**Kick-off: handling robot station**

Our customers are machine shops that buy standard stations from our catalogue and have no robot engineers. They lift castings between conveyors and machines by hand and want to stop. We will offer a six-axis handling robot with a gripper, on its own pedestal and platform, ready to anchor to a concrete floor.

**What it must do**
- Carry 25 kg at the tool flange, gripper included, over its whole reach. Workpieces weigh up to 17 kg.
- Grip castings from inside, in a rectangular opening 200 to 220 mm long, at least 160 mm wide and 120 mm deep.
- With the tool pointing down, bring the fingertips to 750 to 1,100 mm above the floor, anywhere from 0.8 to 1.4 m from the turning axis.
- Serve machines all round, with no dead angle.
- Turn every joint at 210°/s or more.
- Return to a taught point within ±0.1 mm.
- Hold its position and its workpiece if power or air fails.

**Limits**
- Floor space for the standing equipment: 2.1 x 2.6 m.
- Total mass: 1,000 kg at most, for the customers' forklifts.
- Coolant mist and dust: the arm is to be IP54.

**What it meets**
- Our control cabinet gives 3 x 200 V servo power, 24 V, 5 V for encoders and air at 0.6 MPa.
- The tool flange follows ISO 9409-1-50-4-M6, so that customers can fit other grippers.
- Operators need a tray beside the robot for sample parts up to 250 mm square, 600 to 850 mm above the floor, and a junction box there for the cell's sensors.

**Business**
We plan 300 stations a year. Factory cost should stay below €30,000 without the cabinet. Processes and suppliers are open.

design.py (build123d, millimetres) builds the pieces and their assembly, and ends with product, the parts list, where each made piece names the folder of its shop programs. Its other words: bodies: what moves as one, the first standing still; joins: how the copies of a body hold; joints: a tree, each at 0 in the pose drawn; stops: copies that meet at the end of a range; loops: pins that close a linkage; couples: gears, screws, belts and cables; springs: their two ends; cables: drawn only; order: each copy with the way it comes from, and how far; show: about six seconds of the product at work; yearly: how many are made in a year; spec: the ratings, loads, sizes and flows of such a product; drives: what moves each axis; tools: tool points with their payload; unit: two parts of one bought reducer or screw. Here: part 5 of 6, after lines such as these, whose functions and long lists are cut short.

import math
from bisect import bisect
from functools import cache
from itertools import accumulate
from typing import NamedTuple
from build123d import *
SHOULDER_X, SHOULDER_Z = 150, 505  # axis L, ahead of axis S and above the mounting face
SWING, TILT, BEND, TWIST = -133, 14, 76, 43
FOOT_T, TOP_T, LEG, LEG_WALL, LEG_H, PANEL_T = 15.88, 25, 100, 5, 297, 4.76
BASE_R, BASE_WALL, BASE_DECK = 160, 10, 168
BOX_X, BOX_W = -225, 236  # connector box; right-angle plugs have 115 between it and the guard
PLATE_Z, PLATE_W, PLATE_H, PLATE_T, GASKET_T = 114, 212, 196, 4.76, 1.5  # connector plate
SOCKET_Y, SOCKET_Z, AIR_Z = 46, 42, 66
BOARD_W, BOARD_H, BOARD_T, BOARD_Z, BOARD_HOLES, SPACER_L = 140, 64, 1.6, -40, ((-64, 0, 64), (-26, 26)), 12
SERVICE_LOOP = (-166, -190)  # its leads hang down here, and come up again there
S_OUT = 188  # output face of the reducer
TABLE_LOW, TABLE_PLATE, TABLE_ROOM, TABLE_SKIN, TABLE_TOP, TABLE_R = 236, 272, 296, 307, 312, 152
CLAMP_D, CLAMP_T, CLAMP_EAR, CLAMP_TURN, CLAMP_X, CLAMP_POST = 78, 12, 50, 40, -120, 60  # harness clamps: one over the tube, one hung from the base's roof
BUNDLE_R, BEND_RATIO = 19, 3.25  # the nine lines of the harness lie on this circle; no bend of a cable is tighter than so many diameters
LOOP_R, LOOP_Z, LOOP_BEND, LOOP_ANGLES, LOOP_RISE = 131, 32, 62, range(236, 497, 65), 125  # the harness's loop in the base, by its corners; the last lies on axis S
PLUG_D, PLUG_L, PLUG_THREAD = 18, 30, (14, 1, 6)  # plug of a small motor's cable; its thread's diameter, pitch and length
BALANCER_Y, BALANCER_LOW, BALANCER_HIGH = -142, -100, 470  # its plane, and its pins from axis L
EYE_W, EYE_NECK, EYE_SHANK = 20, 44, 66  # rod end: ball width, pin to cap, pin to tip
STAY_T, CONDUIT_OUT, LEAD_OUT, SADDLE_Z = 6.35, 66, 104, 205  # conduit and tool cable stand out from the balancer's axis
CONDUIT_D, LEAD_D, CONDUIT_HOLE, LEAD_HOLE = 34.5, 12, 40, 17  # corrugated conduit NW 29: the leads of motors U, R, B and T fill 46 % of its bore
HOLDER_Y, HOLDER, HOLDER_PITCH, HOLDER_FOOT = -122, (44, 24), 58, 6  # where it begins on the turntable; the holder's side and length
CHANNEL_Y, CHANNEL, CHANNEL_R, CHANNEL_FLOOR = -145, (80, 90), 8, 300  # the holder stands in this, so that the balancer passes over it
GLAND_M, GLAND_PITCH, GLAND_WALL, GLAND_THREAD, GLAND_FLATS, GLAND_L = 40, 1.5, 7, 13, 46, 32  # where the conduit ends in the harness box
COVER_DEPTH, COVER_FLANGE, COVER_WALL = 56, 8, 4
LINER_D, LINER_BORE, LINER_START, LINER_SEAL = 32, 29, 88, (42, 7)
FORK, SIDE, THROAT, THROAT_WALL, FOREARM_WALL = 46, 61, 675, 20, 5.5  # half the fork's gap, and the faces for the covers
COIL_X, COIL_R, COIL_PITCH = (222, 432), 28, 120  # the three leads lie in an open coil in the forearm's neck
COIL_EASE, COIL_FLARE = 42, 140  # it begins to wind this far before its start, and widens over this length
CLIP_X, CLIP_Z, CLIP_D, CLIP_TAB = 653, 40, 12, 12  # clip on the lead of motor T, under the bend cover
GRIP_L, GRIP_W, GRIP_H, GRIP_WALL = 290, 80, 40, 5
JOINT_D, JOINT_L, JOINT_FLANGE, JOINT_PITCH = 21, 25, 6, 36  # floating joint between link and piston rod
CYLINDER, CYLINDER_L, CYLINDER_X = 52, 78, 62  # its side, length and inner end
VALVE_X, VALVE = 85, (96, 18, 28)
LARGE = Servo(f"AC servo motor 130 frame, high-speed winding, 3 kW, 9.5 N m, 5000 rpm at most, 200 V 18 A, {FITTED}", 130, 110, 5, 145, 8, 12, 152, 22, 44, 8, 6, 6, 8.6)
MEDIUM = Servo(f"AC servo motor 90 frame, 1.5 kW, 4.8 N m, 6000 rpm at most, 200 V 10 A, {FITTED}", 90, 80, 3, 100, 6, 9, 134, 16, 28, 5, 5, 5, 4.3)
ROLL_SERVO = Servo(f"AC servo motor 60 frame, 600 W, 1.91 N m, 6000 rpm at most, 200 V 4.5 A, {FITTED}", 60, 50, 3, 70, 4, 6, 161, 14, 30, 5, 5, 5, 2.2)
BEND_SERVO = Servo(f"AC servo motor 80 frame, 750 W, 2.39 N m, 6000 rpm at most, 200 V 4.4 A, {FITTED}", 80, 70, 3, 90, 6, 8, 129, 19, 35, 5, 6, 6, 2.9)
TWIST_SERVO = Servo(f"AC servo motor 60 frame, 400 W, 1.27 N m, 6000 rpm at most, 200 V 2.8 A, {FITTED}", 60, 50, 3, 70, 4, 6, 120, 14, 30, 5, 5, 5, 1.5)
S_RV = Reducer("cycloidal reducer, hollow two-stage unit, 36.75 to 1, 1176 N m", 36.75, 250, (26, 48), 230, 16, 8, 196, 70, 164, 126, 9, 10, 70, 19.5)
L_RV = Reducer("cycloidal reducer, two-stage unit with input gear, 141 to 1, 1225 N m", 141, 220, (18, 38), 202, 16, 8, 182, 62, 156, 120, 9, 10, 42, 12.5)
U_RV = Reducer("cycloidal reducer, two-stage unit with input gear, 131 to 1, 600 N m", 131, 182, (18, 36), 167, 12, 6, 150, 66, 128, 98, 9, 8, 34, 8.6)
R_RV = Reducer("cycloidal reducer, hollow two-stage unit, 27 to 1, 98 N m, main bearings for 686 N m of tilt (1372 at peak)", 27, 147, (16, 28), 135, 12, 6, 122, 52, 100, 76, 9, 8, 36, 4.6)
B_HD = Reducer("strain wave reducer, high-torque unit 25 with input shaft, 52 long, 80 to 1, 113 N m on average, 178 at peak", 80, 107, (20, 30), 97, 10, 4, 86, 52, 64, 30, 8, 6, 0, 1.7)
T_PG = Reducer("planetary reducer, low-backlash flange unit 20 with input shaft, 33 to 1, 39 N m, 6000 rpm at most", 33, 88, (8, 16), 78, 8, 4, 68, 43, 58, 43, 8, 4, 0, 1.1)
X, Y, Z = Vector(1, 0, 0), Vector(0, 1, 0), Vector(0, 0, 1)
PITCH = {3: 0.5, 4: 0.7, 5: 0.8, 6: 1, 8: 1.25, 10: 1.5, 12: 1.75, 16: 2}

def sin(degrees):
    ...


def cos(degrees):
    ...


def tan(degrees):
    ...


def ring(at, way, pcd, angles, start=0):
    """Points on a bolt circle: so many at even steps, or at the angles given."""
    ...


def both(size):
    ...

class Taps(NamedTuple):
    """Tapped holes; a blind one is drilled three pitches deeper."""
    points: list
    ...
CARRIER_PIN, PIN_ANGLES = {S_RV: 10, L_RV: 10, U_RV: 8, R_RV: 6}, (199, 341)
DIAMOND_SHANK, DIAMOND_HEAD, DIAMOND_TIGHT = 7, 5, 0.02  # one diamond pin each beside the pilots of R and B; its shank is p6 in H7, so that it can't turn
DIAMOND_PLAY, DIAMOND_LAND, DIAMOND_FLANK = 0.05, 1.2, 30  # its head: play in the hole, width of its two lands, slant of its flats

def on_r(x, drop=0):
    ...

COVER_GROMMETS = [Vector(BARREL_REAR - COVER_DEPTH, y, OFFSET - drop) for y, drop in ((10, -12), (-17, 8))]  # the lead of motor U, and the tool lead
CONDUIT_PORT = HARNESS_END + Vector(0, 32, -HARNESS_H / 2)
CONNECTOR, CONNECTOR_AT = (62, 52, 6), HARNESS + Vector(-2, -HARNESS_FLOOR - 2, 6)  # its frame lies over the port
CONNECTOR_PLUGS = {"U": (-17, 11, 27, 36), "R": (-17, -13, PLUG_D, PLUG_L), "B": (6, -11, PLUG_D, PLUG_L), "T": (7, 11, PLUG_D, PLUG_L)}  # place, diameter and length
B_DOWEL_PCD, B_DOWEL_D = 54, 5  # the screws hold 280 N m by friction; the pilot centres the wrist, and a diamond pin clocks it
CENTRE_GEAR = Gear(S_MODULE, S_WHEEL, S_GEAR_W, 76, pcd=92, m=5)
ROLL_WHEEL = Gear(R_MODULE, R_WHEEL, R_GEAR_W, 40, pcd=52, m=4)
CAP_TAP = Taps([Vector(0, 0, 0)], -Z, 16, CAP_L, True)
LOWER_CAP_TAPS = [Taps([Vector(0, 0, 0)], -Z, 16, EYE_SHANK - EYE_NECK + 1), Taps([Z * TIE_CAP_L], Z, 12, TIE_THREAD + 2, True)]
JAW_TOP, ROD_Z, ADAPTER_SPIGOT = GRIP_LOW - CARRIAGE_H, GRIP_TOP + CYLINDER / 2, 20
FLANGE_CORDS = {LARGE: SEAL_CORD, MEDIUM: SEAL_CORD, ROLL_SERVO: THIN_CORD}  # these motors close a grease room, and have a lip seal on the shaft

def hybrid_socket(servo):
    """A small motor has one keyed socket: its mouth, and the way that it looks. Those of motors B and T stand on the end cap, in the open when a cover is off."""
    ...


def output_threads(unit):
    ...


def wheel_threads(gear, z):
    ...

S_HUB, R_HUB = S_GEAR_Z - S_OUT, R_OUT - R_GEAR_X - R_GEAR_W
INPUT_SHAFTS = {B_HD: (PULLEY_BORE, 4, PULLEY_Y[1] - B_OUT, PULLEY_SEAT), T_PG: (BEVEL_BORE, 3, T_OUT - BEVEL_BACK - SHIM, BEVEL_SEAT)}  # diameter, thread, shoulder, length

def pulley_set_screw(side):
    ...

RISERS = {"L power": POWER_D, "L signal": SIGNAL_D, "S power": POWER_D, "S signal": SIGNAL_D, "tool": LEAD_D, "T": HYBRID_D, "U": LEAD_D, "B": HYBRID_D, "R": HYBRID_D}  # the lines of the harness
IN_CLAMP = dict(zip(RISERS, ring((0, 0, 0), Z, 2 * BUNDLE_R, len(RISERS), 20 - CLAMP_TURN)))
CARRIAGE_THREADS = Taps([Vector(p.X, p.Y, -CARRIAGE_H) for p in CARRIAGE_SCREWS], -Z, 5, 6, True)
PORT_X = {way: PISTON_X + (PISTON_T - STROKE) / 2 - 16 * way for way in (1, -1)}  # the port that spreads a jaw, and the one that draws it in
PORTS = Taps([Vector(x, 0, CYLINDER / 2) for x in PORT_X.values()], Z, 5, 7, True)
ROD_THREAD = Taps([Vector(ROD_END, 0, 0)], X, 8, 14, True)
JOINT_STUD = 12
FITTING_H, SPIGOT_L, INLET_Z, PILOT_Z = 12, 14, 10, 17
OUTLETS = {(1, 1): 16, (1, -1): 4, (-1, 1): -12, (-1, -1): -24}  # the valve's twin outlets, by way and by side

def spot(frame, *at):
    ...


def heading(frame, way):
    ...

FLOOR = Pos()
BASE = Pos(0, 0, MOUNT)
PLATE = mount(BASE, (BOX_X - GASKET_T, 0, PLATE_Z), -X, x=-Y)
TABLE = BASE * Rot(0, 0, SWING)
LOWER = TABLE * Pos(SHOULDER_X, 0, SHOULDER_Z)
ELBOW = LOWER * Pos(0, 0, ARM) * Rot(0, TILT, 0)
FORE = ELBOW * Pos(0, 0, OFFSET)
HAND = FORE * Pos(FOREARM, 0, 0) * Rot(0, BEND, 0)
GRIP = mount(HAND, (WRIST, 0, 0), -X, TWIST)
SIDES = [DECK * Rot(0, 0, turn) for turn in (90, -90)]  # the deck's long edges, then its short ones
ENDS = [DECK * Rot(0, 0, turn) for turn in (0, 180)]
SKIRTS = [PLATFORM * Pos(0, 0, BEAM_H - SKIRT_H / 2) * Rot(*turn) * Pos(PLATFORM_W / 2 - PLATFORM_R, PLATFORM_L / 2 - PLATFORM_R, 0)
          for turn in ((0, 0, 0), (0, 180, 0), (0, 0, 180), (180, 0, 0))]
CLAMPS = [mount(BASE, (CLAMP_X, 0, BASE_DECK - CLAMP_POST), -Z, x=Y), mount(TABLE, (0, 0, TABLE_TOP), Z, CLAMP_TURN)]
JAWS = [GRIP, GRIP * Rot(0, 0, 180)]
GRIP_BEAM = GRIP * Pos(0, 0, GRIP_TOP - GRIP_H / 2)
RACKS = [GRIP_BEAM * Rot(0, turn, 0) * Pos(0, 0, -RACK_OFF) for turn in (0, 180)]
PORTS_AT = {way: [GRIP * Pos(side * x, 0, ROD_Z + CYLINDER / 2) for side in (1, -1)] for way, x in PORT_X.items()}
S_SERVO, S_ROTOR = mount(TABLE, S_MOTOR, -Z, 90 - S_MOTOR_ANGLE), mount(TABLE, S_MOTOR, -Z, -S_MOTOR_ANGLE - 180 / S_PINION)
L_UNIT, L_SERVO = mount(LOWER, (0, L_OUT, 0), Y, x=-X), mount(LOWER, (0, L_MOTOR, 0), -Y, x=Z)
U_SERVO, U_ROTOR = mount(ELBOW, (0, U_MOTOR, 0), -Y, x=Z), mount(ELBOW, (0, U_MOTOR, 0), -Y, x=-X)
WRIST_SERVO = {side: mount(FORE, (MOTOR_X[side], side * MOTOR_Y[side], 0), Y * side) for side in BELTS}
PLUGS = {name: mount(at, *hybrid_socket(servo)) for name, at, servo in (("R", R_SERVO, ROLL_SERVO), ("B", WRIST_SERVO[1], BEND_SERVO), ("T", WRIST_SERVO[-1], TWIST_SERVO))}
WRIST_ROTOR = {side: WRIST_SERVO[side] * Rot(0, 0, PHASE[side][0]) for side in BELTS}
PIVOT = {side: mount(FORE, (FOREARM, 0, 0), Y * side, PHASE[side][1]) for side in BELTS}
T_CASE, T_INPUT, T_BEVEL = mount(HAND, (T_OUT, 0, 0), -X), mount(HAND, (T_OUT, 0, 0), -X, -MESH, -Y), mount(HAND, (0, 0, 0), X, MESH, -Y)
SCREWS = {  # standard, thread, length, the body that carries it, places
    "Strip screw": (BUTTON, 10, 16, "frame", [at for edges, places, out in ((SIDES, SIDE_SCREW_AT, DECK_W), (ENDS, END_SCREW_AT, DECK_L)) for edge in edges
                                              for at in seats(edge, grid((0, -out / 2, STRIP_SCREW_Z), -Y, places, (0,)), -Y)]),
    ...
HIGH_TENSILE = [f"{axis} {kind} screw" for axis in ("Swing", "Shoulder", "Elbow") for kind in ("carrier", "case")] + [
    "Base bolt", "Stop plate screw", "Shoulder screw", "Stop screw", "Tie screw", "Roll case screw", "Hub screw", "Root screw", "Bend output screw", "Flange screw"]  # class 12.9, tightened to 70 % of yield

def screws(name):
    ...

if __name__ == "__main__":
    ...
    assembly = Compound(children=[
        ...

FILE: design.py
        *screws("Roll case screw"),  # Roll case screw
        *screws("Roll wheel screw"),  # Roll wheel screw
        *screws("Roll pinion screw"),  # Roll pinion screw
        *screws("Roll motor screw"),  # Roll motor screw
        *screws("Elbow cover screw"),  # Elbow cover screw
        *screws("Harness box screw"),  # Harness box screw
        *screws("Connector screw"),  # Connector screw
        *screws("Lid screw"),  # Lid screw
        *screws("Lid guide screw"),  # Lid guide screw
        *screws("Hub screw"),  # Hub screw
        *screws("Root screw"),  # Root screw
        *screws("Bend motor screw"),  # Bend motor screw
        *screws("Twist motor screw"),  # Twist motor screw
        *screws("Bend plate screw"),  # Bend plate screw
        *screws("Twist plate screw"),  # Twist plate screw
        *screws("Bend cover screw"),  # Bend cover screw
        *screws("Twist cover screw"),  # Twist cover screw
        *screws("Clip screw"),  # Clip screw
        *screws("Bend pulley screw"),  # Bend pulley screw
        *screws("Idler pulley screw"),  # Idler pulley screw
        *screws("Idler bevel screw"),  # Idler bevel screw
        *screws("Twist bevel screw"),  # Twist bevel screw
        *screws("Bend case screw"),  # Bend case screw
        *screws("Bend output screw"),  # Bend output screw
        *screws("Seat screw"),  # Seat screw
        *screws("Twist case screw"),  # Twist case screw
        *screws("Wrist guide screw"),  # Wrist guide screw
        *screws("Flange screw"),  # Flange screw
        *screws("Tool screw"),  # Tool screw
        *screws("Rail screw"),  # Rail screw
        *screws("Cylinder screw"),  # Cylinder screw
        *screws("Valve screw"),  # Valve screw
        *screws("Carriage screw"),  # Carriage screw
        *screws("Finger screw"),  # Finger screw
        *screws("Link screw"),  # Link screw
        *screws("Joint screw"),  # Joint screw
        *screws("Rack screw"),  # Rack screw
    ])

# ================================================================ product
BLUE, NAVY, BLACK, PALE, ALU = "#12508f paint", "#16204f paint", "#17171b paint", "#c4c6c4 paint", "aluminium"
STEEL, ALLOY, GEAR_STEEL, IRON, CAST_ALU, BAR_ALU = "mild steel S235", "alloy steel 42CrMo4", "case-hardening steel 16MnCr5", "cast iron", "aluminium A356", "aluminium 6061-T6"


def copies(name, count=None):
    return [f"{name}-{k + 1}" for k in range(count or len(SCREWS[name][4]))]


def threads(*features):
    taps = [f for f in features if isinstance(f, Taps)]
    return [{"male": False, "d": t.m, "pitch": PITCH[t.m], "from": list(p), "to": list(p - t.way * t.depth)} for t in taps for p in t.points]


def stud(m, z0, z1):
    return [{"male": True, "d": m, "pitch": PITCH[m], "from": [0, 0, z0], "to": [0, 0, z1]}]


def gland_thread(male, z0, z1):
    return [{"male": male, "d": GLAND_M, "pitch": GLAND_PITCH, "from": [0, 0, z0], "to": [0, 0, z1]}]


def plug_thread(male, at, way):
    d, pitch, length = PLUG_THREAD
    return [{"male": male, "d": d, "pitch": pitch, "from": list(at), "to": list(at + way * length)}]


def made(name, material, finish, **more):
    return {name: {"folder": name.lower().replace(" ", "_"), "material": material, "finish": finish, **more}}


def bought(name, sold_as, material, finish, grams, **more):
    return {name: {"bought": sold_as, "material": material, "finish": finish, "grams": round(grams, 1), **more}}


def servo_pieces(axis, servo):
    end = threads(Taps([Z * servo.shaft_l], Z, servo.end_m, 2.6 * servo.end_m))
    socket_ = {} if servo in (LARGE, MEDIUM) else {"threads": plug_thread(True, *hybrid_socket(servo))}
    return {**bought(f"{axis} motor stator", servo.name, "steel", "#202124 paint", 560 * servo.kg), **bought(f"{axis} motor brake", servo.name, "steel", "#2c2d31 paint", 190 * servo.kg),
            **bought(f"{axis} motor encoder", servo.name, "aluminium", "black plastic", 50 * servo.kg, **socket_), **bought(f"{axis} motor rotor", servo.name, "steel", "bright steel", 200 * servo.kg, threads=end)}


def diamond_piece(name, d, grams):
    return bought(name, f"diamond locating pin, hardened and ground, shank {d} p6 x {DIAMOND_SHANK}, head {d - DIAMOND_PLAY:g} x {DIAMOND_HEAD}", "steel", "bright steel", grams)

def cycloid_pieces(axis, unit, **more):
    part = lambda name, finish, share, **words: bought(f"{axis} reducer {name}", unit.name, "alloy steel", finish, share * unit.kg, **words)
    pin, d = f"{axis} carrier pin", CARRIER_PIN[unit]
    return {**part("case", "blackened steel", 393), **part("bearings", "bright steel", 17), **part("carrier", "grey steel", 380, threads=threads(output_threads(unit))),
            **part("discs", "bright steel", 180), **part("input", "bright steel", 30, **more),
            **bought(f"{axis} case seal", f"O-ring {unit.body - 5} x 3", "rubber NBR", "black rubber", 5),
            **bought(f"{axis} carrier seal", f"O-ring {unit.bore + 8} x 3", "rubber NBR", "black rubber", 2),
            **(diamond_piece(pin, d, 2.2) if unit == R_RV else {pin: {"bought": f"ISO2338 {d}x{2 * d}"}})}


def motor_seal_piece(axis, servo):
    return bought(f"{axis} motor seal", f"O-ring {servo.pilot + 1} x {FLANGE_CORDS[servo]}", "rubber NBR", "black rubber", FLANGE_CORDS[servo] * 2 - 3)


def wrist_reducer_pieces(axis, unit, input_share):
    _, m, shoulder, length = INPUT_SHAFTS[unit]
    part = lambda name, finish, share, **words: bought(f"{axis} reducer {name}", unit.name, "alloy steel", finish, share * unit.kg, **words)
    return {**part("housing", "blackened steel", 600), **part("output", "bright steel", 400 - input_share, threads=threads(output_threads(unit))),
            **part("input", "bright steel", input_share, threads=threads(Taps([Z * (shoulder + length)], Z, m, 2.6 * m)))}


def case(axis):
    return [f"{axis} reducer case-1", f"{axis} reducer bearings-1", f"{axis} case seal-1"]


def carrier(axis):
    return [f"{axis} reducer carrier-1", f"{axis} reducer discs-1"]


def pins(axis):
    return copies(f"{axis} carrier pin", 2)


def motor(axis):
    return [f"{axis} motor {part}-1" for part in ("stator", "brake", "encoder")]


def one(*names):
    return [f"{name}-1" for name in names]


def jaw_side(k):
    halves = [copy for name, row in SCREWS.items() if row[3] == "jaws" for copy in copies(name)[k * len(row[4]) // 2:(k + 1) * len(row[4]) // 2]]
    return [f"{name}-{k + 1}" for name in ("Carriage", "Cylinder rod", "Floating joint", "Jaw", "Link", "Rack")] + [f"{name}-{2 * k + i}" for name in ("Finger", "Pad") for i in (1, 2)] + halves


BODIES = {
    "frame": one("Base"),
    "stop dog": one("Stop dog", "Bumper"),
    "turntable": [*one("Turntable", "Shoulder", "Tube seal", "Swing motor seal", "Shoulder motor seal", "Rear buffer", "Front buffer", "Balancer bracket", "Pin spacer", "Pin nut", "Rod end ball", "Conduit holder"),
                  *case("Swing"), *case("Shoulder"), *motor("Swing"), *motor("Shoulder"), *copies("Shoulder dowel", 2), *copies("Bracket pin", 2), *copies("Grease nipple", 4), "Harness clamp-2"],
    "swing wheel": one("Swing reducer input", "Centre gear"),
    "swing rotor": one("Swing motor rotor", "Swing pinion", "Swing pinion washer"),
    "lower arm": [*one("Lower arm", "Stop sleeve", "Shoulder carrier seal", "Elbow carrier seal"), "Rod end ball-2", "Bumper-2", *carrier("Shoulder"), *carrier("Elbow"), *pins("Shoulder"), *pins("Elbow")],
    "shoulder rotor": one("Shoulder motor rotor", "Shoulder reducer input"),
    "balancer foot": one("Rod end", "Lock nut", "Lower cap", "Inner tube", "Guide ring", "Balancer spring"),
    "balancer head": ["Rod end-2", "Lock nut-2", *one("Upper cap", "Outer tube", "Guide bush", "Spring mandrel", "Mandrel plug", "Conduit stay", "Conduit saddle", "Lead grommet"),
                      *copies("Conduit grommet", 2)],
    "elbow": [*one("Elbow housing", "Elbow cover", "Harness box", "Harness lid", "Harness connector", "Conduit gland", "Gland nut", "Elbow motor seal", "Liner seal"), "Cable guide-2",
              *one("Elbow gasket", "Box gasket", "Lid gasket", "Roll motor seal", "Motor plug", "Motor grommet", "Cover grommet"),
              *case("Elbow"), *case("Roll"), *motor("Elbow"), *motor("Roll"), *copies("Grease nipple", 8)[4:], *copies("Lid guide nut", 2)],
    "elbow rotor": one("Elbow motor rotor", "Elbow reducer input"),
    "roll wheel": one("Roll reducer input", "Roll wheel"),
    "roll rotor": one("Roll motor rotor", "Roll pinion", "Roll pinion washer"),
    "forearm": [*one("Forearm", "Forearm hub", "Root dowel", "Roll liner", "Lead clip", "Throat grommet", "Roll carrier seal", "Bend cover", "Twist cover", "Bend belt", "Twist belt",
                     "Bend reducer housing", "Prong bearing outer", "Bend motor plate", "Motor plate", "Bend gasket", "Twist gasket"),
                *carrier("Roll"), "Roll carrier pin-1", *motor("Bend"), *motor("Twist"), *copies("Root washer", 8), *copies("Motor plug", 3)[1:]],
    "bend rotor": one("Bend motor rotor", "Bend motor pulley", "Pulley set screw"),
    "bend input": one("Bend reducer input", "Pulley"),
    "twist rotor": [*one("Twist motor rotor", "Twist motor pulley"), "Pulley set screw-2"],
    "wrist": [*one("Wrist housing", "Bend reducer output", "Bearing seat", "Prong bearing inner", "Twist reducer housing", "Cable guide"), *copies("Idler bearing outer", 2),
              *one("Clamp ring", "Bend output seal", "Seat seal", "Twist case seal", "Bend dowel"), *copies("Grease nipple", 10)[8:]],
    "idler": [*one("Idler shaft", "Idler pulley", "Idler ring", "Idler spacer", "Bevel key", "Pulley key", "Bevel gear", "Bevel shim"), *copies("Idler bearing inner", 2)],
    "twist input": ["Twist reducer input-1", "Bevel gear-2", "Bevel shim-2", "Bevel key-2"],
    "tool": [*one("Tool flange", "Twist reducer output", "Tool dowel", "Adapter", "Beam dowel", "Gripper beam", "Rail", "Valve", "Pinion pin"),
             *[copy for name in ("Cylinder", "Check valve", "Tee fitting", "Pinion spacer") for copy in copies(name, 2)]],
    "jaw pinion": one("Jaw pinion"),
    "right jaw": jaw_side(0),
    "left jaw": jaw_side(1),
}
for screw_name, screw_row in SCREWS.items():
    BODIES.get(screw_row[3], []).extend(copies(screw_name))


def hinge(name, on, moves, frame, way, span=None, pose=0):
    return {"name": name, "type": "hinge", "on": on, "moves": moves, "at": spot(frame, 0, 0, 0), "axis": heading(frame, way), **({"range": [v - pose for v in span]} if span else {})}


def rotor(name, on, frame):
    return hinge(name, on, name, frame, Z)


def put(what, frame=FLOOR, way=Z, travel=60):
    return {"put": what if isinstance(what, list) else [what if what[0] == "@" or what[-1].isdigit() else f"{what}-1"], "from": heading(frame, way), "travel": travel}


def fasten(name, part=slice(None), deep=0):
    """Screws go in along their own axis."""
    places = SCREWS[name][4][part]
    return put(copies(name)[part], places[0], Z, SCREWS[name][2] + 2 + deep)


def steer(names, frame, *moves):
    """Several straight moves, from its place outward."""
    return {"put": names, "path": [list((frame * Pos(move)).position - frame.position) for move in moves]}


def group(name, *steps):
    return {"group": name, "steps": list(steps)}


def servo_step(axis):
    return put(motor(axis) + one(f"{axis} motor rotor"))


def cycloid_step(axis, *more):
    return put(case(axis)[:2] + carrier(axis) + list(more))


def stretch(name):
    return {"put": one(name), "in_place": "opened"}


def reducer_group(axis, frame, way, *more):
    """A cycloidal unit with its seals and, but for R, its pins; its output looks along a way. A hollow one brings its input gear, and more steps fit its wheel."""
    return group(f"{axis} reducer", cycloid_step(axis, *one(f"{axis} reducer input") * bool(more)), stretch(f"{axis} case seal"), put(f"{axis} carrier seal", frame, way, 10),
                 *[put(pins(axis), frame, way, 15)] * (axis != "Roll"), *more)


def wrist_reducer(axis):
    return one(*(f"{axis} reducer {part}" for part in ("housing", "output", "input")))


def wrist_drive(axis, side, plate, k):
    """The belt is laid round the motor's pulley and goes in with it, onto the pulley without flanges. The plate is then drawn back to tighten it."""
    at = WRIST_SERVO[side]
    return [group(f"{axis} drive", servo_step(axis), put(f"{axis} motor pulley", at), put(f"Pulley set screw-{k}", WRIST_ROTOR[side], Y, 12), put(plate, at), fasten(f"{axis} motor screw"),
                  {"put": one(f"{axis} belt"), "in_place": "wound"}),
            put(f"@{axis} drive", at, Z, 170), fasten(f"{axis} plate screw")]


# Each gear room is filled with grease through one nipple while the other is out. Grease is not listed
ORDER = [
    put("Deck rail-1"), put(copies("Deck end", 2) + copies("Deck joist", 5)), put("Deck rail-2"), put(copies("Deck sheet", 2)),
    group("platform", put("Platform top"), put(copies("Platform beam", 2), way=-Z, travel=140), put(copies("Cross beam", 4), way=-Z, travel=140)), put("@platform", travel=140),
    *[put(f"Skirt-{k + 1}", at, X, 80) for k, at in enumerate(SKIRTS)],
    *[put(f"Side strip-{k + 1}", at, -Y) for k, at in enumerate(SIDES)], *[put(f"End strip-{k + 1}", at, -Y) for k, at in enumerate(ENDS)],
    *[fasten("Strip screw", slice(a, b)) for a, b in ((0, 7), (7, 14), (14, 19), (19, 24))], put("Platform grommet"),
    group("pedestal", put("Pedestal foot"), put(copies("Pedestal leg", 4)), put(copies("Pedestal panel", 2), travel=320), put("Pedestal top")),
    put("@pedestal"), fasten("Pedestal screw", deep=LEG_H + TOP_T),
    group("swing unit",
          put("Turntable"), put("Tube seal"), reducer_group("Swing", FLOOR, -Z, put("Centre gear"), fasten("Centre gear screw")),
          put("@Swing reducer", way=-Z, travel=80), fasten("Swing case screw"),
          group("base", put("Base"), put(copies("Base plug", 4), way=-Z, travel=20), put("Earth lug-1", way=-Z, travel=10), fasten("Earth screw", slice(0, 1)), put("Cable tube", travel=70),
                group("stop", put("Stop plate"), put("Stop dog", way=-Z), put("Bumper")), put("@stop"), fasten("Stop plate screw")),
          put("@base", way=-Z, travel=150), fasten("Swing carrier screw"),
          # While the base is open below, the harness is laid in its loop with S at zero, and the split clamp is closed on it.
          put(copies("Clamp post", 2), way=-Z, travel=180), put("Harness clamp-1", way=-Z, travel=120), fasten("Base clamp screw")),
    put(copies("Base dowel", 2)), put("@swing unit"), put(copies("Base washer", 4), travel=10), fasten("Base bolt"),
    put(copies("Shoulder dowel", 2)), put("Shoulder"), fasten("Shoulder screw"), put("Harness clamp-2"), fasten("Table clamp screw"), put("Conduit holder"), fasten("Holder screw"),
    group("connectors", put("Connector plate"), put(one("Power socket", "Signal socket"), PLATE), fasten("Socket screw"), put("Air inlet", PLATE), put("Air inlet nut", PLATE, -Z),
          put("Earth lug-2", PLATE, -Z, 10), fasten("Earth screw", slice(1, 2))),
    put("Plate gasket", PLATE), put("@connectors", PLATE, Z, 140), fasten("Connector plate screw"),
    group("battery", put("Battery cover"), put(copies("Board spacer", 6), PLATE, -Z), fasten("Spacer screw"), put("Battery board", PLATE, -Z), fasten("Board screw")),
    put("Battery gasket", PLATE), put("@battery", PLATE), fasten("Battery cover screw"),
    group("swing drive", servo_step("Swing"), put("Swing motor seal", S_SERVO), put("Swing pinion", S_SERVO), put("Swing pinion washer", S_SERVO), fasten("Swing pinion screw")),
    put("@swing drive"), fasten("Swing motor screw"), put("Rear buffer"), put("Front buffer", TABLE, X), put(copies("Grease nipple", 2), travel=20),
    reducer_group("Shoulder", LOWER, -Y), put("@Shoulder reducer", LOWER, -Y, 80), fasten("Shoulder case screw"),
    put(copies("Grease nipple", 4)[2:], LOWER, Y, 30),
    group("shoulder drive", servo_step("Shoulder"), put("Shoulder motor seal", L_SERVO), put("Shoulder reducer input", L_SERVO), fasten("Shoulder input screw")),
    put("@shoulder drive", LOWER, Y, 110), fasten("Shoulder motor screw"),
    put("Lower arm", LOWER, -Y, 120), fasten("Shoulder carrier screw"), put("Stop sleeve", LOWER, Y), fasten("Stop screw"), put("Bumper-2", LOWER, Y),
    group("balancer",
          group("inner can", put("Inner tube"), put("Lower cap", way=-Z), put("Guide ring")), put("@inner can"), put("Balancer spring", travel=290),
          group("outer can", put("Mandrel plug"), fasten("Tie screw"), put("Spring mandrel"), put("Upper cap"), put("Outer tube", way=-Z, travel=450), put("Conduit saddle", LOWER, -Y)),
          # A press closes the cans by 72 mm while a long key turns the captive tie screw through the upper cap. It then bears the spring's 695 N, so that with the arm upright both pins are free.
          put("@outer can", travel=450), put("Guide bush", way=-Z, travel=260),
          put("Lock nut-1", way=-Z), put(["Rod end-1", "Rod end ball-1"], way=-Z), put("Conduit stay"), put("Lock nut-2"), put(["Rod end-2", "Rod end ball-2"]),
          put(copies("Conduit grommet", 2) + one("Lead grommet"), travel=20),
          put("Pin spacer", LOWER, -Y), put("Balancer bracket", LOWER, -Y), fasten("Lower pin"), put("Pin nut", LOWER, Y, 25)),
    put("@balancer", LOWER, -Y, 100), put(copies("Bracket pin", 2), LOWER, -Y, 35), fasten("Bracket screw"), fasten("Upper pin"),
    group("elbow",
          put("Elbow housing"), put("Liner seal", FORE, -X, 130), reducer_group("Elbow", LOWER, -Y), put("@Elbow reducer", ELBOW, -Y, 80), fasten("Elbow case screw"),
          put(copies("Grease nipple", 8)[4:], ELBOW, Y, 30),
          group("elbow drive", servo_step("Elbow"), put("Elbow motor seal", U_SERVO), put("Elbow reducer input", U_SERVO, Z, 40), fasten("Elbow input screw")),
          put("@elbow drive", ELBOW, Y, 120), fasten("Elbow motor screw"),
          reducer_group("Roll", FORE, X, put("Roll wheel", FORE, -X), fasten("Roll wheel screw")), put("@Roll reducer", FORE, X), fasten("Roll case screw"),
          group("roll drive", servo_step("Roll"), put("Roll motor seal", FORE, X), put("Motor plug-1", PLUGS["R"], Z, 12), put("Roll pinion", FORE, X), put("Roll pinion washer", FORE, X), fasten("Roll pinion screw")),
          put("@roll drive", FORE, -X, 160), fasten("Roll motor screw", deep=160),
          # The hub lies on the press's anvil. Here and at the wrist, the ram holds the diamond pin by its flats, with its lands on the pitch circle.
          group("hub", put("Forearm hub"), put("Roll carrier pin", FORE, -X, 15), put("Roll liner", FORE, X, 130), put("Root dowel", FORE, X, 20)), put("@hub", FORE, X, 110), fasten("Hub screw")),
    put("@elbow", LOWER, Y, 100), fasten("Elbow carrier screw"),
    put("Box gasket", LOWER, -Y), put("Harness box", LOWER, -Y), fasten("Harness box screw"), put("Conduit gland", ELBOW, -Z, 15), steer(one("Gland nut"), ELBOW, Z * 30, -Y * 60),
    put("Harness connector", LOWER, -Y, 115), fasten("Connector screw"),
    group("forearm",
          put("Forearm"), put("Throat grommet", FORE, X, 30),
          group("wrist", put("Wrist housing"), put("Bend dowel", HAND, Y, 15), put(copies("Grease nipple", 10)[8:], HAND, Z, 20)), put("@wrist", HAND, X, 130),
          group("bend reducer", put(wrist_reducer("Bend")), put("Bend output seal", FORE, -Y, 10)), put("@bend reducer", FORE, Y), fasten("Bend case screw"),
          put("Clamp ring", FORE, -Y, 100), fasten("Bend output screw"),
          put(one("Prong bearing outer", "Prong bearing inner"), FORE, -Y),
          group("idler", put("Bearing seat"), stretch("Seat seal"), put(one("Idler bearing outer", "Idler bearing inner"), FORE, Y), put("Idler shaft", FORE, Y), put("Idler spacer", FORE, -Y),
                put(["Idler bearing outer-2", "Idler bearing inner-2"], FORE, -Y), put("Bevel shim-1", FORE, Y), put("Bevel key", PIVOT[-1], X), put("Bevel gear-1", FORE, Y), fasten("Idler bevel screw")),
          put("@idler", FORE, -Y), fasten("Seat screw"),
          group("twist reducer", put(wrist_reducer("Twist")), stretch("Twist case seal"), put("Bevel shim-2", HAND, -X), put("Bevel key-2", T_INPUT, X), put("Bevel gear-2", HAND, -X), fasten("Twist bevel screw")),
          put("@twist reducer", HAND, X, 70), fasten("Twist case screw"),
          put("Tool flange", HAND, X), fasten("Flange screw"), put("Tool dowel", HAND, X)),
    # The leads of motors B and T, and last the tool lead, are drawn through the open liner and the forearm before these motors fill its windows.
    put("@forearm", FORE, X), *[step for k, out in enumerate((Y, Z, -Y, -Z)) for step in (
        steer(copies("Root washer", 8)[2 * k:2 * k + 2], FORE, X * 10, out * 60), steer(copies("Root screw")[2 * k:2 * k + 2], FORE, X * 40, out * 60))],
    put("Cable guide-1", HAND, -X), fasten("Wrist guide screw"),
    put("Idler ring", FORE, -Y), put("Pulley key", PIVOT[-1], X, 10), put("Idler pulley", FORE, -Y), fasten("Idler pulley screw"), put("Pulley", FORE, Y), fasten("Bend pulley screw"),
    *wrist_drive("Twist", -1, "Motor plate", 2), *wrist_drive("Bend", 1, "Bend motor plate", 1),
    # Their plugs go on in the open; only then do the covers and the lid go on.
    put("Motor plug-2", PLUGS["B"], Z, 12), put("Motor plug-3", PLUGS["T"], Z, 12), put("Lead clip", FORE, Y), fasten("Clip screw"),
    put("Bend gasket", FORE, Y), put("Bend cover", FORE, Y), fasten("Bend cover screw"), put("Twist gasket", FORE, -Y), put("Twist cover", FORE, -Y), fasten("Twist cover screw"),
    put("Elbow gasket", FORE, -X), put("Elbow cover", FORE, -X), fasten("Elbow cover screw"), put(one("Motor grommet", "Cover grommet"), FORE, -X, 20), put("Lid gasket", LOWER, -Y),
    group("lid", put("Harness lid"), put("Cable guide-2", LOWER, -Y), fasten("Lid guide screw"), put(copies("Lid guide nut", 2), LOWER, Y, 10)), put("@lid", LOWER, -Y), fasten("Lid screw"),
    group("gripper",
          put("Gripper beam"), put(one("Rail") + copies("Carriage", 2), way=-Z),
          {**fasten("Rail screw", slice(0, 5, 4)), "aside": {f"Carriage-{k + 1}": [50 * v for v in heading(side, -X)] for k, side in enumerate(JAWS)}}, fasten("Rail screw", slice(1, 4)),
          # The two racks go in with the pinion between them, which times the jaws.
          group("racks", put("Jaw pinion"), *[put(f"Rack-{k + 1}", at, -Z, 10) for k, at in enumerate(RACKS)]), put("@racks", GRIP, X, 330),
          put(copies("Pinion spacer", 2), GRIP, X, 160), put("Pinion pin", GRIP, -Y, 90),
          *[put([f"Cylinder-{k}", f"Cylinder rod-{k}"]) for k in (1, 2)], fasten("Cylinder screw"), put("Valve", GRIP, Y), fasten("Valve screw"),
          put(copies("Check valve", 2) + copies("Tee fitting", 2), travel=10),
          *[step for k, side in enumerate(JAWS) for step in (
              group(f"jaw {k + 1}", put(f"Jaw-{k + 1}"), put(copies("Finger", 4)[2 * k:2 * k + 2], way=-Z), fasten("Finger screw", slice(2 * k, 2 * k + 2)),
                    put(copies("Pad", 4)[2 * k:2 * k + 2], side, X)),
              put(f"@jaw {k + 1}", way=-Z), fasten("Carriage screw", slice(4 * k, 4 * k + 4)), put(f"Link-{k + 1}", side, X),
              fasten("Link screw", slice(3 * k, 3 * k + 3)), fasten("Rack screw", slice(2 * k, 2 * k + 2)), put(f"Floating joint-{k + 1}", side, X),
              fasten("Joint screw", slice(2 * k, 2 * k + 2)))],
          group("adapter", put("Adapter"), put("Beam dowel", way=-Z, travel=15)), put("@adapter")),
    put("@gripper", way=-Z), fasten("Tool screw", deep=80),
    put("Guard", way=-X, travel=150), *[fasten("Guard screw", slice(a, b)) for a, b in ((0, 3), (3, 4), (4, 5))],
    group("post", put("Post foot"), put("Post"), put("Tray")), put("@post", way=-Y), fasten("Post screw"), put("Junction box", way=-X), fasten("Junction screw"),
]


# ================================================================ cables
RUBBER, GREY, GREEN = "black rubber", "#6d6f6c plastic", "#9bbf2e plastic"
POWER_SOCKET, SIGNAL_SOCKET = [Vector(BOX_X - GASKET_T + 14 - PLATE_T, y, PLATE_Z + SOCKET_Z) for y in both(SOCKET_Y)]
AIR_INLET = Vector(BOX_X - GASKET_T + 20 - PLATE_T, 0, PLATE_Z + AIR_Z)
BOARD_PLUG = Vector(BOX_X - 2 * GASKET_T - PLATE_T + SPACER_L + BOARD_T + 7, 0, PLATE_Z + BOARD_Z)


def cable(d, finish, *points):
    """Each point is a body, its frame, a place and a direction. Where two runs meet, one point is enough."""
    through = [[on, spot(frame, *at), heading(frame, Vector(way))] for on, frame, at, way in points]
    return {"d": d, "finish": finish, "through": [a for a, b in zip(through, through[1:]) if math.dist(a[1], b[1]) > 1] + through[-1:]}


def bent(on, frame, radius, *path, step=30):
    """The points of a run that goes straight from corner to corner, and rounds each with an arc."""
    path = [Vector(corner) for corner in path]
    ways = [(b - a).normalized() for a, b in zip(path, path[1:])]
    points = [(on, frame, path[0], ways[0])]
    for corner, a, b in zip(path[1:], ways, ways[1:]):
        turn, inward = a.get_angle(b), (b - a * a.dot(b)).normalized()
        start, count = corner - a * (radius * tan(turn / 2)), math.ceil(turn / step - 0.01)
        points += [(on, frame, start + (a * sin(t) + inward * (1 - cos(t))) * radius, a * cos(t) + inward * sin(t)) for t in (turn * k / count for k in range(count + 1))]
    return [*points, (on, frame, path[-1], ways[-1])]


def laid(on, frame, d, start, out, corners_, into, end):
    """A fixed run of a cable of diameter d. It leaves start by the step out, and reaches end by the step into."""
    start, end = Vector(start), Vector(end)
    return bent(on, frame, BEND_RATIO * d, start, start + out, *corners_, end - into, end)


def strand(course, side, lay=math.inf):
    """One line of a bundle. It begins at side from the bundle's middle, and winds round that once in the length lay."""
    points = []
    for (_, _, was, before), (on, frame, at, way) in zip(course[:1] + course, course):
        side = (side - (before + way) * (side.dot(way) / (1 + before.dot(way)))).rotate(Axis((0, 0, 0), way), 360 * (at - was).length / lay)
        points.append((on, frame, at + side, way))
    return points


def carried(course, *shares):
    """Hands the points of a course to the bodies that carry them: so many to each."""
    bodies = [on for on, count in shares for _ in range(count)]
    return [(on, *point[1:]) for on, point in zip(bodies + bodies[-1:] * len(course), course)]


# From the clamp under the base's roof the harness drops, runs round the floor and rises through the tube. Each line has 0.83 m or more between the clamps: S twists it 220 degrees a metre.
BASE_LOOP = bent("frame", BASE, LOOP_BEND, (CLAMP_X, 0, BASE_DECK - CLAMP_POST - CLAMP_T), (CLAMP_X, 0, LOOP_Z), *ring(Z * LOOP_Z, Z, 2 * LOOP_R, LOOP_ANGLES), Z * LOOP_RISE, Z * S_OUT)
FROM_SOCKET = {  # a line's socket and its place on it; how far it goes straight from there, and straight into the clamp
    "L power": (POWER_SOCKET + Vector(0, 16, 11), 15, 28), "S power": (POWER_SOCKET + Vector(0, -20, 1), 25, 53), "U": (POWER_SOCKET + Vector(0, -4, -10), 16, 41),
    "T": (POWER_SOCKET + Vector(0, -18, -11), 16, 39), "B": (POWER_SOCKET + Vector(0, 9, -11), 15, 35), "R": (POWER_SOCKET + Vector(0, 21, -1), 15, 21),
    "tool": (SIGNAL_SOCKET + Vector(0, -8, 11), 38, 32), "L signal": (SIGNAL_SOCKET + Vector(0, 5, -13), 18, 28), "S signal": (SIGNAL_SOCKET + Vector(0, 1, 16), 38, 16)}
ON_TABLE = {name: at.rotate(Axis.Z, CLAMP_TURN) + Z * (TABLE_TOP + CLAMP_T) for name, at in IN_CLAMP.items()}

# The conduit hangs in a loop from the turntable to the saddle, and has a bow between stay and gland; they are 590 and 560 long, and reach over the whole range of their axes.
HOLDER_AT = Vector(0, HOLDER_Y, CHANNEL_FLOOR + HOLDER[0] / 2)
CONDUIT_UP = Vector(SHOULDER_X, BALANCER_Y - CONDUIT_OUT, SHOULDER_Z)  # beside the balancer, level with axis L
GLAND_AT, GLAND_WAY = Vector(spot(TABLE.inverse() * ELBOW, *CONDUIT_PORT)), Z.rotate(Axis.Y, TILT)
CONDUIT = carried(bent("turntable", TABLE, BEND_RATIO * CONDUIT_D, HOLDER_AT + Y * (HOLDER[1] / 2), HOLDER_AT - Y * 113, (-122, -265, 576), CONDUIT_UP + Z * (SADDLE_Z - 116),
                       CONDUIT_UP + Z * (BALANCER_HIGH + 17), (-41, -296, 1187), GLAND_AT - GLAND_WAY * 102, GLAND_AT, step=35), ("turntable", 8), ("balancer head", 8), ("lower arm", 6), ("elbow", 1))
IN_CONDUIT = {name: (Z * 8).rotate(Axis.Y, -90 * k) for k, name in enumerate("UTBR")}  # the leads' places in it, at the holder
TO_HOLDER = {"U": (15, (0, -60, 388), 20), "T": (12, (-15, -46, 374), 15), "B": (20, (8, -52, 358), 19), "R": (24, (15, -54, 368), 15)}  # straight out, a corner, straight in
TO_PLUG = {"U": (8, (61, -164, 188), 11), "T": (19, (85, -151, 196), 11), "B": (7, (79, -144, 174), 7), "R": (6, (60, -144, 173), 7)}  # the same in the harness box
IN_LINER, LINER_LEAD_R = {"tool": 10, "T": 130, "B": 250}, 7.5  # the leads' places round axis R


def riser(name):
    """A line from its socket through the base, to the top of the turntable's clamp."""
    start, out, down = FROM_SOCKET[name]
    hole = Vector(spot(BASE.inverse() * CLAMPS[0], *IN_CLAMP[name]))
    return [*laid("frame", BASE, RISERS[name], start, X * out, [], -Z * down, hole), *strand(BASE_LOOP, Vector(hole.X - CLAMP_X, hole.Y)),
            *[("turntable", TABLE, ON_TABLE[name] - Z * z, Z) for z in (CLAMP_T, 0)]]


def to_motor(name, up, corners_, into, servo, socket_):
    """A line from the base to a socket of motor S or L; into and socket_ are in the motor's frame."""
    at = TABLE.inverse() * servo
    return cable(RISERS[name], RUBBER, *riser(name), *laid("turntable", TABLE, RISERS[name], ON_TABLE[name], Z * up, corners_, Vector(heading(at, into)) * into.length, spot(at, *socket_)))


def arm_lead(name):
    """A motor's lead from the base, through the conduit, to its plug in the harness box."""
    d, (x, z, _, length), (up, arch, into), (on_up, bow, onto) = RISERS[name], CONNECTOR_PLUGS[name], TO_HOLDER[name], TO_PLUG[name]
    _, *inside, (_, _, last, _) = strand(CONDUIT, IN_CONDUIT[name], lay=3000)
    return cable(d, RUBBER, *riser(name), *laid("turntable", TABLE, d, ON_TABLE[name], Z * up, [arch], -Y * into, HOLDER_AT + IN_CONDUIT[name]), *inside,
                 *laid("elbow", ELBOW, d, spot(ELBOW.inverse() * TABLE, *last), Z * on_up, [bow], Y * onto, CONNECTOR_AT + Vector(x, -CONNECTOR[2] - length, z)))


def from_box(name, out, corner, into, end):
    """From the back of a socket of the harness connector, through the port."""
    x, z, _, _ = CONNECTOR_PLUGS[name]
    return laid("elbow", ELBOW, RISERS[name], CONNECTOR_AT + Vector(x, 0, z), Y * out, [corner], into, end)


def in_liner(name):
    """Where a lead has come into the liner, in the elbow's frame."""
    return ring(on_r(LINER_START + 12), X, 2 * LINER_LEAD_R, 1, IN_LINER[name])[0]


def coil(name):
    """Nothing grips a lead in the liner. Beyond it lies an open coil, which winds up and unwinds with R; the tool lead has 0.85 m between its grommets."""
    (x0, x1), gain, points = COIL_X, COIL_R - LINER_LEAD_R, []
    for x in range(x0 - COIL_EASE, x1 + 1, 7):
        t, start = min(max((x - x0) / COIL_FLARE, 0), 1), min((x - x0 + COIL_EASE) / (2 * COIL_EASE), 1)
        r, flare = LINER_LEAD_R + gain * t * t * (3 - 2 * t), gain * 6 * t * (1 - t) / COIL_FLARE
        turn = IN_LINER[name] + 360 * (x - x0 + COIL_EASE * (1 - start) ** 2) / COIL_PITCH
        out = Vector(0, cos(turn), sin(turn))
        points.append(("forearm", FORE, X * x + out * r, X + out * flare + X.cross(out) * (r * start * math.tau / COIL_PITCH)))
    return points


def beyond_coil(name, out, corners_, into, end):
    *points, (_, _, at, way) = coil(name)
    return [*points, *laid("forearm", FORE, RISERS[name], at, way.normalized() * out, corners_, into, end)]


def plug_tail(name, frame):
    return Vector(spot(frame.inverse() * PLUGS[name], 0, 0, PLUG_L))


def board_lead(d, finish, start, plug, y):
    """It hangs in a loop, down at y and up again, so that the board comes out on its cover."""
    (down, up), low, end = SERVICE_LOOP, 4 * d - 4, BOARD_PLUG + Vector(0, plug.X, plug.Y)
    return cable(d, finish, *laid("frame", BASE, d, start, X * 4 * d, [(down, y, PLATE_Z), (down, y, low), (up, end.Y, low)], X * (end.X - up), end))


GROMMET_IN, GROMMET_OUT = [[at + X * (x - GASKET_T) for at in COVER_GROMMETS] for x in (COVER_WALL + 4.5, -4)]
CLIP_AT = Vector(CLIP_X, SIDE + CLIP_D / 2, CLIP_Z)
T_TAIL = plug_tail("T", FORE)
T_BEND = (CLIP_AT - T_TAIL).length / 2


def hose(way, side):
    """From an outlet of the valve to a cylinder; way 1 spreads the jaw, through the check valve."""
    port = PORTS_AT[way][side < 0]
    return cable(4, "#c0284a plastic" if way > 0 else "#d8c22a plastic",
                 ("tool", GRIP_BEAM, (VALVE_X + OUTLETS[way, side], GRIP_W / 2 + VALVE[1] / 2, VALVE[2] / 2 + FITTING_H), (0, 0, 1)),
                 *([("tool", GRIP, (0, 62 + 3 * way, 0), (-1, 0, 0))] if side < 0 else []), ("tool", port, (0, SPIGOT_L, INLET_Z), (0, -1, 0)))


def pilot_hose(k):
    """The air that draws a jaw in also opens its check valve."""
    tee, check = PORTS_AT[-1][k], PORTS_AT[1][k]
    half = (1, -1)[k] * (PORT_X[1] - PORT_X[-1]) / 2
    return cable(4, "#d8c22a plastic", ("tool", tee, (0, -SPIGOT_L, INLET_Z), (0, -1, 0)), ("tool", tee, (half, -SPIGOT_L - 18, (INLET_Z + PILOT_Z) / 2), (half, 0, 3)),
                 ("tool", check, (0, -SPIGOT_L, PILOT_Z), (0, 1, 0)))


def switch_lead(side):
    """From a cylinder's reed switches to the valve's plug."""
    return cable(3, RUBBER, ("tool", GRIP, (side * (CYLINDER_X + 60), CYLINDER / 2, ROD_Z - 8), (0, 1, 0)),
                 *([("tool", GRIP, (0, 70, -30), (1, 0, 0))] if side < 0 else []),
                 ("tool", GRIP_BEAM, (VALVE_X + 38 + 4 * side, GRIP_W / 2 + VALVE[1] / 2, VALVE[2] / 2), (0, 0, -1)))


CYLINDER_NAME = "block air cylinder 40 x 25, double acting, side mounting, with two reed switches"

product = {
    "name": "Six-axis handling robot with gripper, on a pedestal and platform",
    "yearly": 300,
    "pieces": {
        **made("Deck rail", STEEL, BLACK), **made("Deck end", STEEL, BLACK), **made("Deck joist", STEEL, BLACK), **made("Deck sheet", STEEL, "#8a4a4c paint"),
        **made("Side strip", STEEL, "#35322f paint"), **made("End strip", STEEL, "#35322f paint"),
        **made("Platform beam", STEEL, BLACK), **made("Cross beam", STEEL, BLACK), **made("Platform top", STEEL, BLACK), **made("Skirt", STEEL, BLACK),
        **made("Pedestal foot", STEEL, NAVY), **made("Pedestal leg", STEEL, NAVY), **made("Pedestal panel", STEEL, NAVY), **made("Pedestal top", STEEL, NAVY),
        **made("Guard", STEEL, "#8b8a94 paint"), **made("Post foot", STEEL, BLUE), **made("Post", STEEL, BLUE), **made("Tray", STEEL, BLUE),
        **made("Base", IRON, "#123a63 paint"), **made("Connector plate", STEEL, "#123a63 paint"), **made("Battery board", "FR4", "green plastic"), **made("Cable tube", "steel C45", "bright steel"),
        **made("Turntable", IRON, BLUE), **made("Shoulder", "ductile iron", BLUE), **made("Lower arm", "ductile iron", BLUE),
        **made("Stop plate", "steel C45", "blackened steel"), **made("Stop dog", ALLOY, "blackened steel"), **made("Plate gasket", "rubber NBR", RUBBER),
        **made("Centre gear", GEAR_STEEL, "grey steel"), **made("Swing pinion", GEAR_STEEL, "grey steel"), **made("Roll wheel", GEAR_STEEL, "grey steel"), **made("Roll pinion", GEAR_STEEL, "grey steel"),
        # The four gears are hobbed, hardened and ground in the bore; a gear shop also hones their flanks
        **made("Balancer bracket", STEEL, BLUE), **made("Pin spacer", "steel C45", "zinc steel"), **made("Lower cap", STEEL, BLUE, threads=threads(*LOWER_CAP_TAPS)),
        **made("Upper cap", STEEL, BLUE, threads=threads(CAP_TAP)), **made("Inner tube", STEEL, BLUE), **made("Outer tube", STEEL, BLUE), **made("Guide bush", "acetal (POM)", "white plastic"),
        **made("Spring mandrel", STEEL, "bright steel"), **made("Mandrel plug", STEEL, "bright steel"), **made("Guide ring", "acetal (POM)", "white plastic"),
        # The spring's ends are ground, and it is shot-peened and preset
        **made("Balancer spring", "spring steel", "blackened steel"), **made("Conduit stay", STEEL, BLUE), **made("Conduit saddle", STEEL, PALE), **made("Stop sleeve", "steel C45", "zinc steel"),
        **made("Elbow housing", CAST_ALU, BLUE), **made("Elbow cover", CAST_ALU, BLUE), **made("Harness box", CAST_ALU, "#123a63 paint"), **made("Harness lid", STEEL, "#123a63 paint"),
        **made("Cable guide", "acetal (POM)", "white plastic"), **made("Forearm hub", "steel C45", BLUE), **made("Roll liner", "stainless steel 304", "stainless steel"),
        **made("Forearm", CAST_ALU, BLUE), **made("Bend cover", CAST_ALU, BLUE), **made("Twist cover", CAST_ALU, BLUE), **made("Motor plate", BAR_ALU, ALU), **made("Bend motor plate", BAR_ALU, ALU),
        **made("Wrist housing", CAST_ALU, BLUE), **made("Bearing seat", "steel C45", "bright steel"), **made("Idler shaft", ALLOY, "bright steel"), **made("Tool flange", "steel C45", "blackened steel"),
        **made("Adapter", BAR_ALU, "#3a3d40 paint"), **made("Gripper beam", "aluminium 6063-T6", ALU), **made("Jaw", BAR_ALU, ALU), **made("Link", BAR_ALU, ALU),
        **made("Finger", BAR_ALU, ALU), **made("Pad", "rubber NBR", "#c0284a plastic"), **made("Rack", "steel C45", "bright steel"),
        **made("Battery cover", STEEL, "#123a63 paint"), **made("Clamp ring", "steel C45", "bright steel"),
        **{name: piece for place in ("Battery", "Box", "Lid", "Elbow", "Bend", "Twist") for name, piece in made(f"{place} gasket", "rubber NBR", RUBBER).items()},
        **servo_pieces("Swing", LARGE), **servo_pieces("Shoulder", LARGE), **servo_pieces("Elbow", MEDIUM),

        **servo_pieces("Roll", ROLL_SERVO), **servo_pieces("Bend", BEND_SERVO), **servo_pieces("Twist", TWIST_SERVO),
        **motor_seal_piece("Swing", LARGE), **motor_seal_piece("Shoulder", LARGE), **motor_seal_piece("Elbow", MEDIUM), **motor_seal_piece("Roll", ROLL_SERVO),
        **bought("Bend output seal", "O-ring 40 x 2", "rubber NBR", RUBBER, 0.5), **bought("Seat seal", "O-ring 38 x 2", "rubber NBR", RUBBER, 0.5),
        **bought("Twist case seal", "O-ring 63 x 3", "rubber NBR", RUBBER, 2), **bought("Root washer", "heavy washer DIN 7349 6.4 x 17 x 3, hardened", "steel", "blackened steel", 4.6),
        **cycloid_pieces("Swing", S_RV, threads=threads(wheel_threads(CENTRE_GEAR, S_HUB))), **cycloid_pieces("Shoulder", L_RV), **cycloid_pieces("Elbow", U_RV),
        **cycloid_pieces("Roll", R_RV, threads=threads(wheel_threads(ROLL_WHEEL, R_HUB))), **wrist_reducer_pieces("Bend", B_HD, 120), **wrist_reducer_pieces("Twist", T_PG, 65),
        **bought("Bend motor pulley", "timing pulley T5, 40 teeth, 10 mm belt, two flanges, hub, bore 19, keyway", "aluminium", ALU, 135, threads=threads(pulley_set_screw(1))),
        **bought("Twist motor pulley", "timing pulley T5, 25 teeth, 10 mm belt, two flanges, hub, bore 14, keyway", "aluminium", ALU, 55, threads=threads(pulley_set_screw(-1))),
        **bought("Pulley", "timing pulley T5, 40 teeth, 10 mm belt, no flanges, bore 12, keyway", "aluminium", ALU, 105),
        **bought("Idler pulley", "timing pulley T5, 30 teeth, 10 mm belt, no flanges, bore 12, keyway", "aluminium", ALU, 55),
        **bought("Pulley set screw", "set screw ISO 4029 M4 x 6", "steel", "blackened steel", 0.4, threads=stud(4, 6, 0)),
        **bought("Bend belt", "timing belt T5, 10 wide, endless, 750 long, 150 teeth", "rubber", RUBBER, 17, flexible=True),
        **bought("Twist belt", "timing belt T5, 10 wide, endless, 500 long, 100 teeth", "rubber", RUBBER, 12, flexible=True),
        **bought("Bevel gear", "spiral mitre gear of a lapped pair, module 1.5, 24 teeth, hardened, bore 10, keyway", "alloy steel", "grey steel", 70),
        **bought("Bevel shim", "shim ring DIN 988 10 x 16 x 0.5, picked to set the mesh", "steel", "bright steel", 0.5),
        **bought("Jaw pinion", "spur gear, module 1, 18 teeth, 16 wide, bore 8", "steel", "grey steel", 25), **bought("Pinion spacer", "spacer sleeve 8.2 x 12 x 26.5", "brass", "brass", 13),
        **bought("Bevel key", "parallel key DIN 6885 A 3 x 3 x 9", "steel", "bright steel", 0.6), **bought("Pulley key", "parallel key DIN 6885 A 4 x 4 x 9", "steel", "bright steel", 1),
        **bought("Idler ring", "spacer ring 12 x 16 x 3", "steel", "bright steel", 2), **bought("Idler spacer", "spacer ring 12 x 16 x 12", "steel", "bright steel", 8),
        "Idler bearing outer": {"bought": "BEARING 6001"}, "Idler bearing inner": {"bought": "BEARING 6001"},  # with two seals, 2RS
        **bought("Prong bearing outer", "ball bearing 6812-2RS, 60 x 78 x 10", "bearing steel", "bright steel", 70),
        **bought("Prong bearing inner", "ball bearing 6812-2RS, 60 x 78 x 10", "bearing steel", "bright steel", 36),
        **bought("Tube seal", "shaft seal DIN 3760 A 65 x 85 x 10", "rubber NBR", RUBBER, 30), **bought("Liner seal", "shaft seal DIN 3760 A 32 x 42 x 7", "rubber NBR", RUBBER, 6),
        **bought("Swing pinion washer", "shaft end washer 6.6 x 28 x 3", "steel", "blackened steel", 14), **bought("Roll pinion washer", "shaft end washer 5.5 x 20 x 2", "steel", "blackened steel", 4.5),
        **bought("Rod end", "rod end M16, male, bore 16", "steel", "blackened steel", 170, threads=stud(16, EYE_SHANK, 24)), **bought("Rod end ball", "rod end M16, male, bore 16", "steel", "bright steel", 45),
        "Lock nut": {"bought": "ISO4035 M16"}, "Pin nut": {"bought": "ISO4032 M16"}, "Base washer": {"bought": "ISO7089 M16"},
        "Base dowel": {"bought": "ISO2338 12x30"}, "Shoulder dowel": {"bought": "ISO2338 10x24"}, "Tool dowel": {"bought": "ISO2338 6x14"}, **diamond_piece("Bend dowel", B_DOWEL_D, 1.6),
        "Root dowel": {"bought": "ISO2338 6x16"}, "Beam dowel": {"bought": "ISO2338 6x12"}, "Pinion pin": {"bought": "ISO2338 8x80"}, "Lid guide nut": {"bought": "ISO4032 M4"},
        **bought("Base plug", "screw plug DIN 906 M10, 12 long", "steel", "zinc steel", 5, threads=stud(10, 12, 0)),
        **bought("Bracket pin", "slotted spring pin ISO 8752 10 x 28", "spring steel", "blackened steel", 10),
        **bought("Earth lug", "ring terminal M4 with a serrated washer", "copper", "tin", 0.4),
        **bought("Check valve", "pilot-operated check valve M5, push-in 4 mm, with manual release", "brass", "nickel", 20, threads=stud(5, 0, -4)),
        **bought("Tee fitting", "push-in tee fitting M5 for 4 mm tube", "brass", "nickel", 12, threads=stud(5, 0, -4)),
        **bought("Bumper", "polyurethane spring sleeve 24 x 36 x 20, 90 Shore A", "polyurethane", RUBBER, 14),
        **bought("Rear buffer", "polyurethane buffer 40 x 40, 90 Shore A, stud M8", "polyurethane", RUBBER, 75, threads=stud(8, 0, -10)),
        **bought("Front buffer", "polyurethane buffer 40 x 20, 90 Shore A, stud M8", "polyurethane", RUBBER, 45, threads=stud(8, 0, -10)),
        **bought("Grease nipple", "grease nipple DIN 71412 A M6", "steel", "zinc steel", 3, threads=stud(6, 0, -6)),
        **bought("Platform grommet", "rubber grommet for a 50 mm hole", "rubber EPDM", RUBBER, 12), **bought("Cover grommet", "split rubber grommet for a 20 mm hole, gripping 12", "rubber EPDM", RUBBER, 2),
        **bought("Conduit grommet", "split rubber grommet for a 40 mm hole, gripping conduit NW 29", "rubber EPDM", RUBBER, 6), **bought("Lead grommet", "split rubber grommet for a 17 mm hole, gripping 12", "rubber EPDM", RUBBER, 2),
        **bought("Motor grommet", "split rubber grommet for a 30 mm hole, gripping 12", "rubber EPDM", RUBBER, 6),
        **bought("Lead clip", "rubber-lined P-clip DIN 3016, 9 x 12", "steel", "zinc steel", 4),
        **bought("Motor plug", "keyed hybrid plug for power, brake and encoder, 18 across, 16 A, with cable clamp", "PA6", "black plastic", 18, threads=plug_thread(False, Vector(), Z)),
        **bought("Conduit holder", "conduit holder NW 29 with cap and strain relief", "PA6", "black plastic", 35),
        **bought("Throat grommet", "split rubber cable bush for an 18 mm hole, gripping 12", "rubber EPDM", RUBBER, 4),
        **bought("Harness clamp", "split cable entry clamp with strain relief, IP54, for nine cables", "PA6", "black plastic", 60),
        **bought("Clamp post", "hexagon standoff M5 x 60, male and female", "steel", "zinc steel", 25, threads=stud(5, 0, -8) + threads(Taps([Z * CLAMP_POST], Z, 5, 10))),
        **bought("Conduit gland", "conduit gland M40 x 1.5 with strain relief and sealing ring, IP66, for conduit NW 29", "PA6", "black plastic", 30, threads=gland_thread(True, 0, -GLAND_THREAD)),
        **bought("Gland nut", "lock nut M40 x 1.5", "PA6", "black plastic", 4, threads=gland_thread(False, 5, 0)),
        **bought("Harness connector", "connector frame with four keyed hybrid plugs: 27 across and 30 A a pin for motor U, 18 across and 16 A for the others", "PC", "#b9bcb8 plastic", 170),
        **bought("Power socket", "circular flange socket MIL-DTL-5015, shell 36, keyed, 46 A a pin for motors S, L and U, 23 A for the others", "aluminium", "#4d5240 paint", 130),
        **bought("Signal socket", "circular flange socket MIL-DTL-5015, shell 28, keyed, 37 signal pins", "aluminium", "#4d5240 paint", 80),
        **bought("Air inlet", "push-in bulkhead union 8 mm, M16", "brass", "nickel", 30, threads=stud(16, 0, -20)),
        **bought("Air inlet nut", "bulkhead nut M16", "brass", "nickel", 5, threads=threads(Taps([Z * 5], Z, 16, 5))),
        **bought("Board spacer", "hexagon standoff M3 x 12, tapped through", "brass", "brass", 2, threads=threads(Taps([Z * SPACER_L], Z, 3, SPACER_L))),
        **bought("Junction box", "junction box 135 x 110 x 70, IP65, with terminals and two M20 glands", "PC", "#d5d9d6 plastic", 420),
        **bought("Rail", "profile rail 20, 280 long, with two carriages", "steel", "blackened steel", 620),
        **bought("Carriage", "profile rail 20, 280 long, with two carriages", "steel", "blackened steel", 300, threads=threads(CARRIAGE_THREADS)),
        **bought("Cylinder", CYLINDER_NAME, "aluminium", "#e2e3e0 paint", 360, threads=threads(PORTS)),
        **bought("Cylinder rod", CYLINDER_NAME, "steel", "chrome", 140, threads=threads(ROD_THREAD)),
        **bought("Floating joint", "floating joint M8 with flange, 1100 N, 0.5 mm offset and 5 degrees either way", "steel", "nickel", 90, threads=stud(8, -JOINT_L, -JOINT_L - JOINT_STUD)),
        **bought("Valve", "solenoid valve 5/2, bistable, 24 V 1 W, with twin outlets, silencers and pressure switch", "aluminium", "#e2e3e0 paint", 120),
        **{name: {"bought": f"{standard} M{m}x{length}" + " 12.9" * (name in HIGH_TENSILE)} for name, (standard, m, length, _, _) in SCREWS.items()},
    },
    "bodies": BODIES,
    # All screws are set with thread locker, and the base's plugs and the shoulder screw over the gear room with sealant; neither is listed
    "joins": [
        *[[rail, cross, "weld"] for rail in copies("Deck rail", 2) for cross in copies("Deck end", 2) + copies("Deck joist", 5)],
        *[[sheet, bar, "weld"] for sheet, rail in zip(copies("Deck sheet", 2), copies("Deck rail", 2)[::-1]) for bar in [rail] + copies("Deck end", 2) + copies("Deck joist", 5)],
        *[[beam, sheet, "weld"] for beam, sheet in zip(copies("Platform beam", 2), copies("Deck sheet", 2))],
        *[[beam, cross, "weld"] for beam in copies("Platform beam", 2) for cross in copies("Cross beam", 4)],
        *[["Platform top-1", part, "weld"] for part in copies("Platform beam", 2) + copies("Cross beam", 4) + copies("Skirt", 4)],
        *[[plate, part, "weld"] for plate in one("Pedestal foot", "Pedestal top") for part in copies("Pedestal leg", 4)],
        *[[f"Pedestal panel-{k // 2 + 1}", f"Pedestal leg-{k + 1}", "weld"] for k in range(4)],
        *[[*one(a, b), "weld"] for a, b in (("Post foot", "Post"), ("Post", "Tray"), ("Lower cap", "Inner tube"), ("Upper cap", "Outer tube"), ("Conduit saddle", "Outer tube"),
                                                  ("Upper cap", "Spring mandrel"), ("Mandrel plug", "Spring mandrel"))],
        ["Guide bush-1", "Outer tube-1", "snap"], ["Guide ring-1", "Inner tube-1", "snap"], ["Roll liner-1", "Forearm hub-1", "glue"],
        *[[*one(a, b), "press"] for a, b in (("Tube seal", "Turntable"), ("Liner seal", "Elbow housing"), ("Prong bearing outer", "Forearm"),
                                                   ("Tool dowel", "Tool flange"), ("Beam dowel", "Adapter"), ("Root dowel", "Forearm hub"), ("Pinion pin", "Gripper beam"), ("Bumper", "Stop dog"))],
        ["Bumper-2", "Stop sleeve-1", "press"], *[[pin, carrier(axis)[0], "press"] for axis in ("Swing", "Shoulder", "Elbow") for pin in pins(axis)],
        ["Roll carrier pin-1", "Forearm hub-1", "press"],
        *[[pin, "Pedestal top-1", "press"] for pin in copies("Base dowel", 2)], ["Bend dowel-1", "Wrist housing-1", "press"],
        *[[pin, "Turntable-1", "press"] for pin in copies("Shoulder dowel", 2) + copies("Bracket pin", 2)],
        *[[ring_, "Bearing seat-1", "press"] for ring_ in copies("Idler bearing outer", 2)],
        *[[pad, finger, "glue"] for pad, finger in zip(copies("Pad", 4), copies("Finger", 4))],
    ],
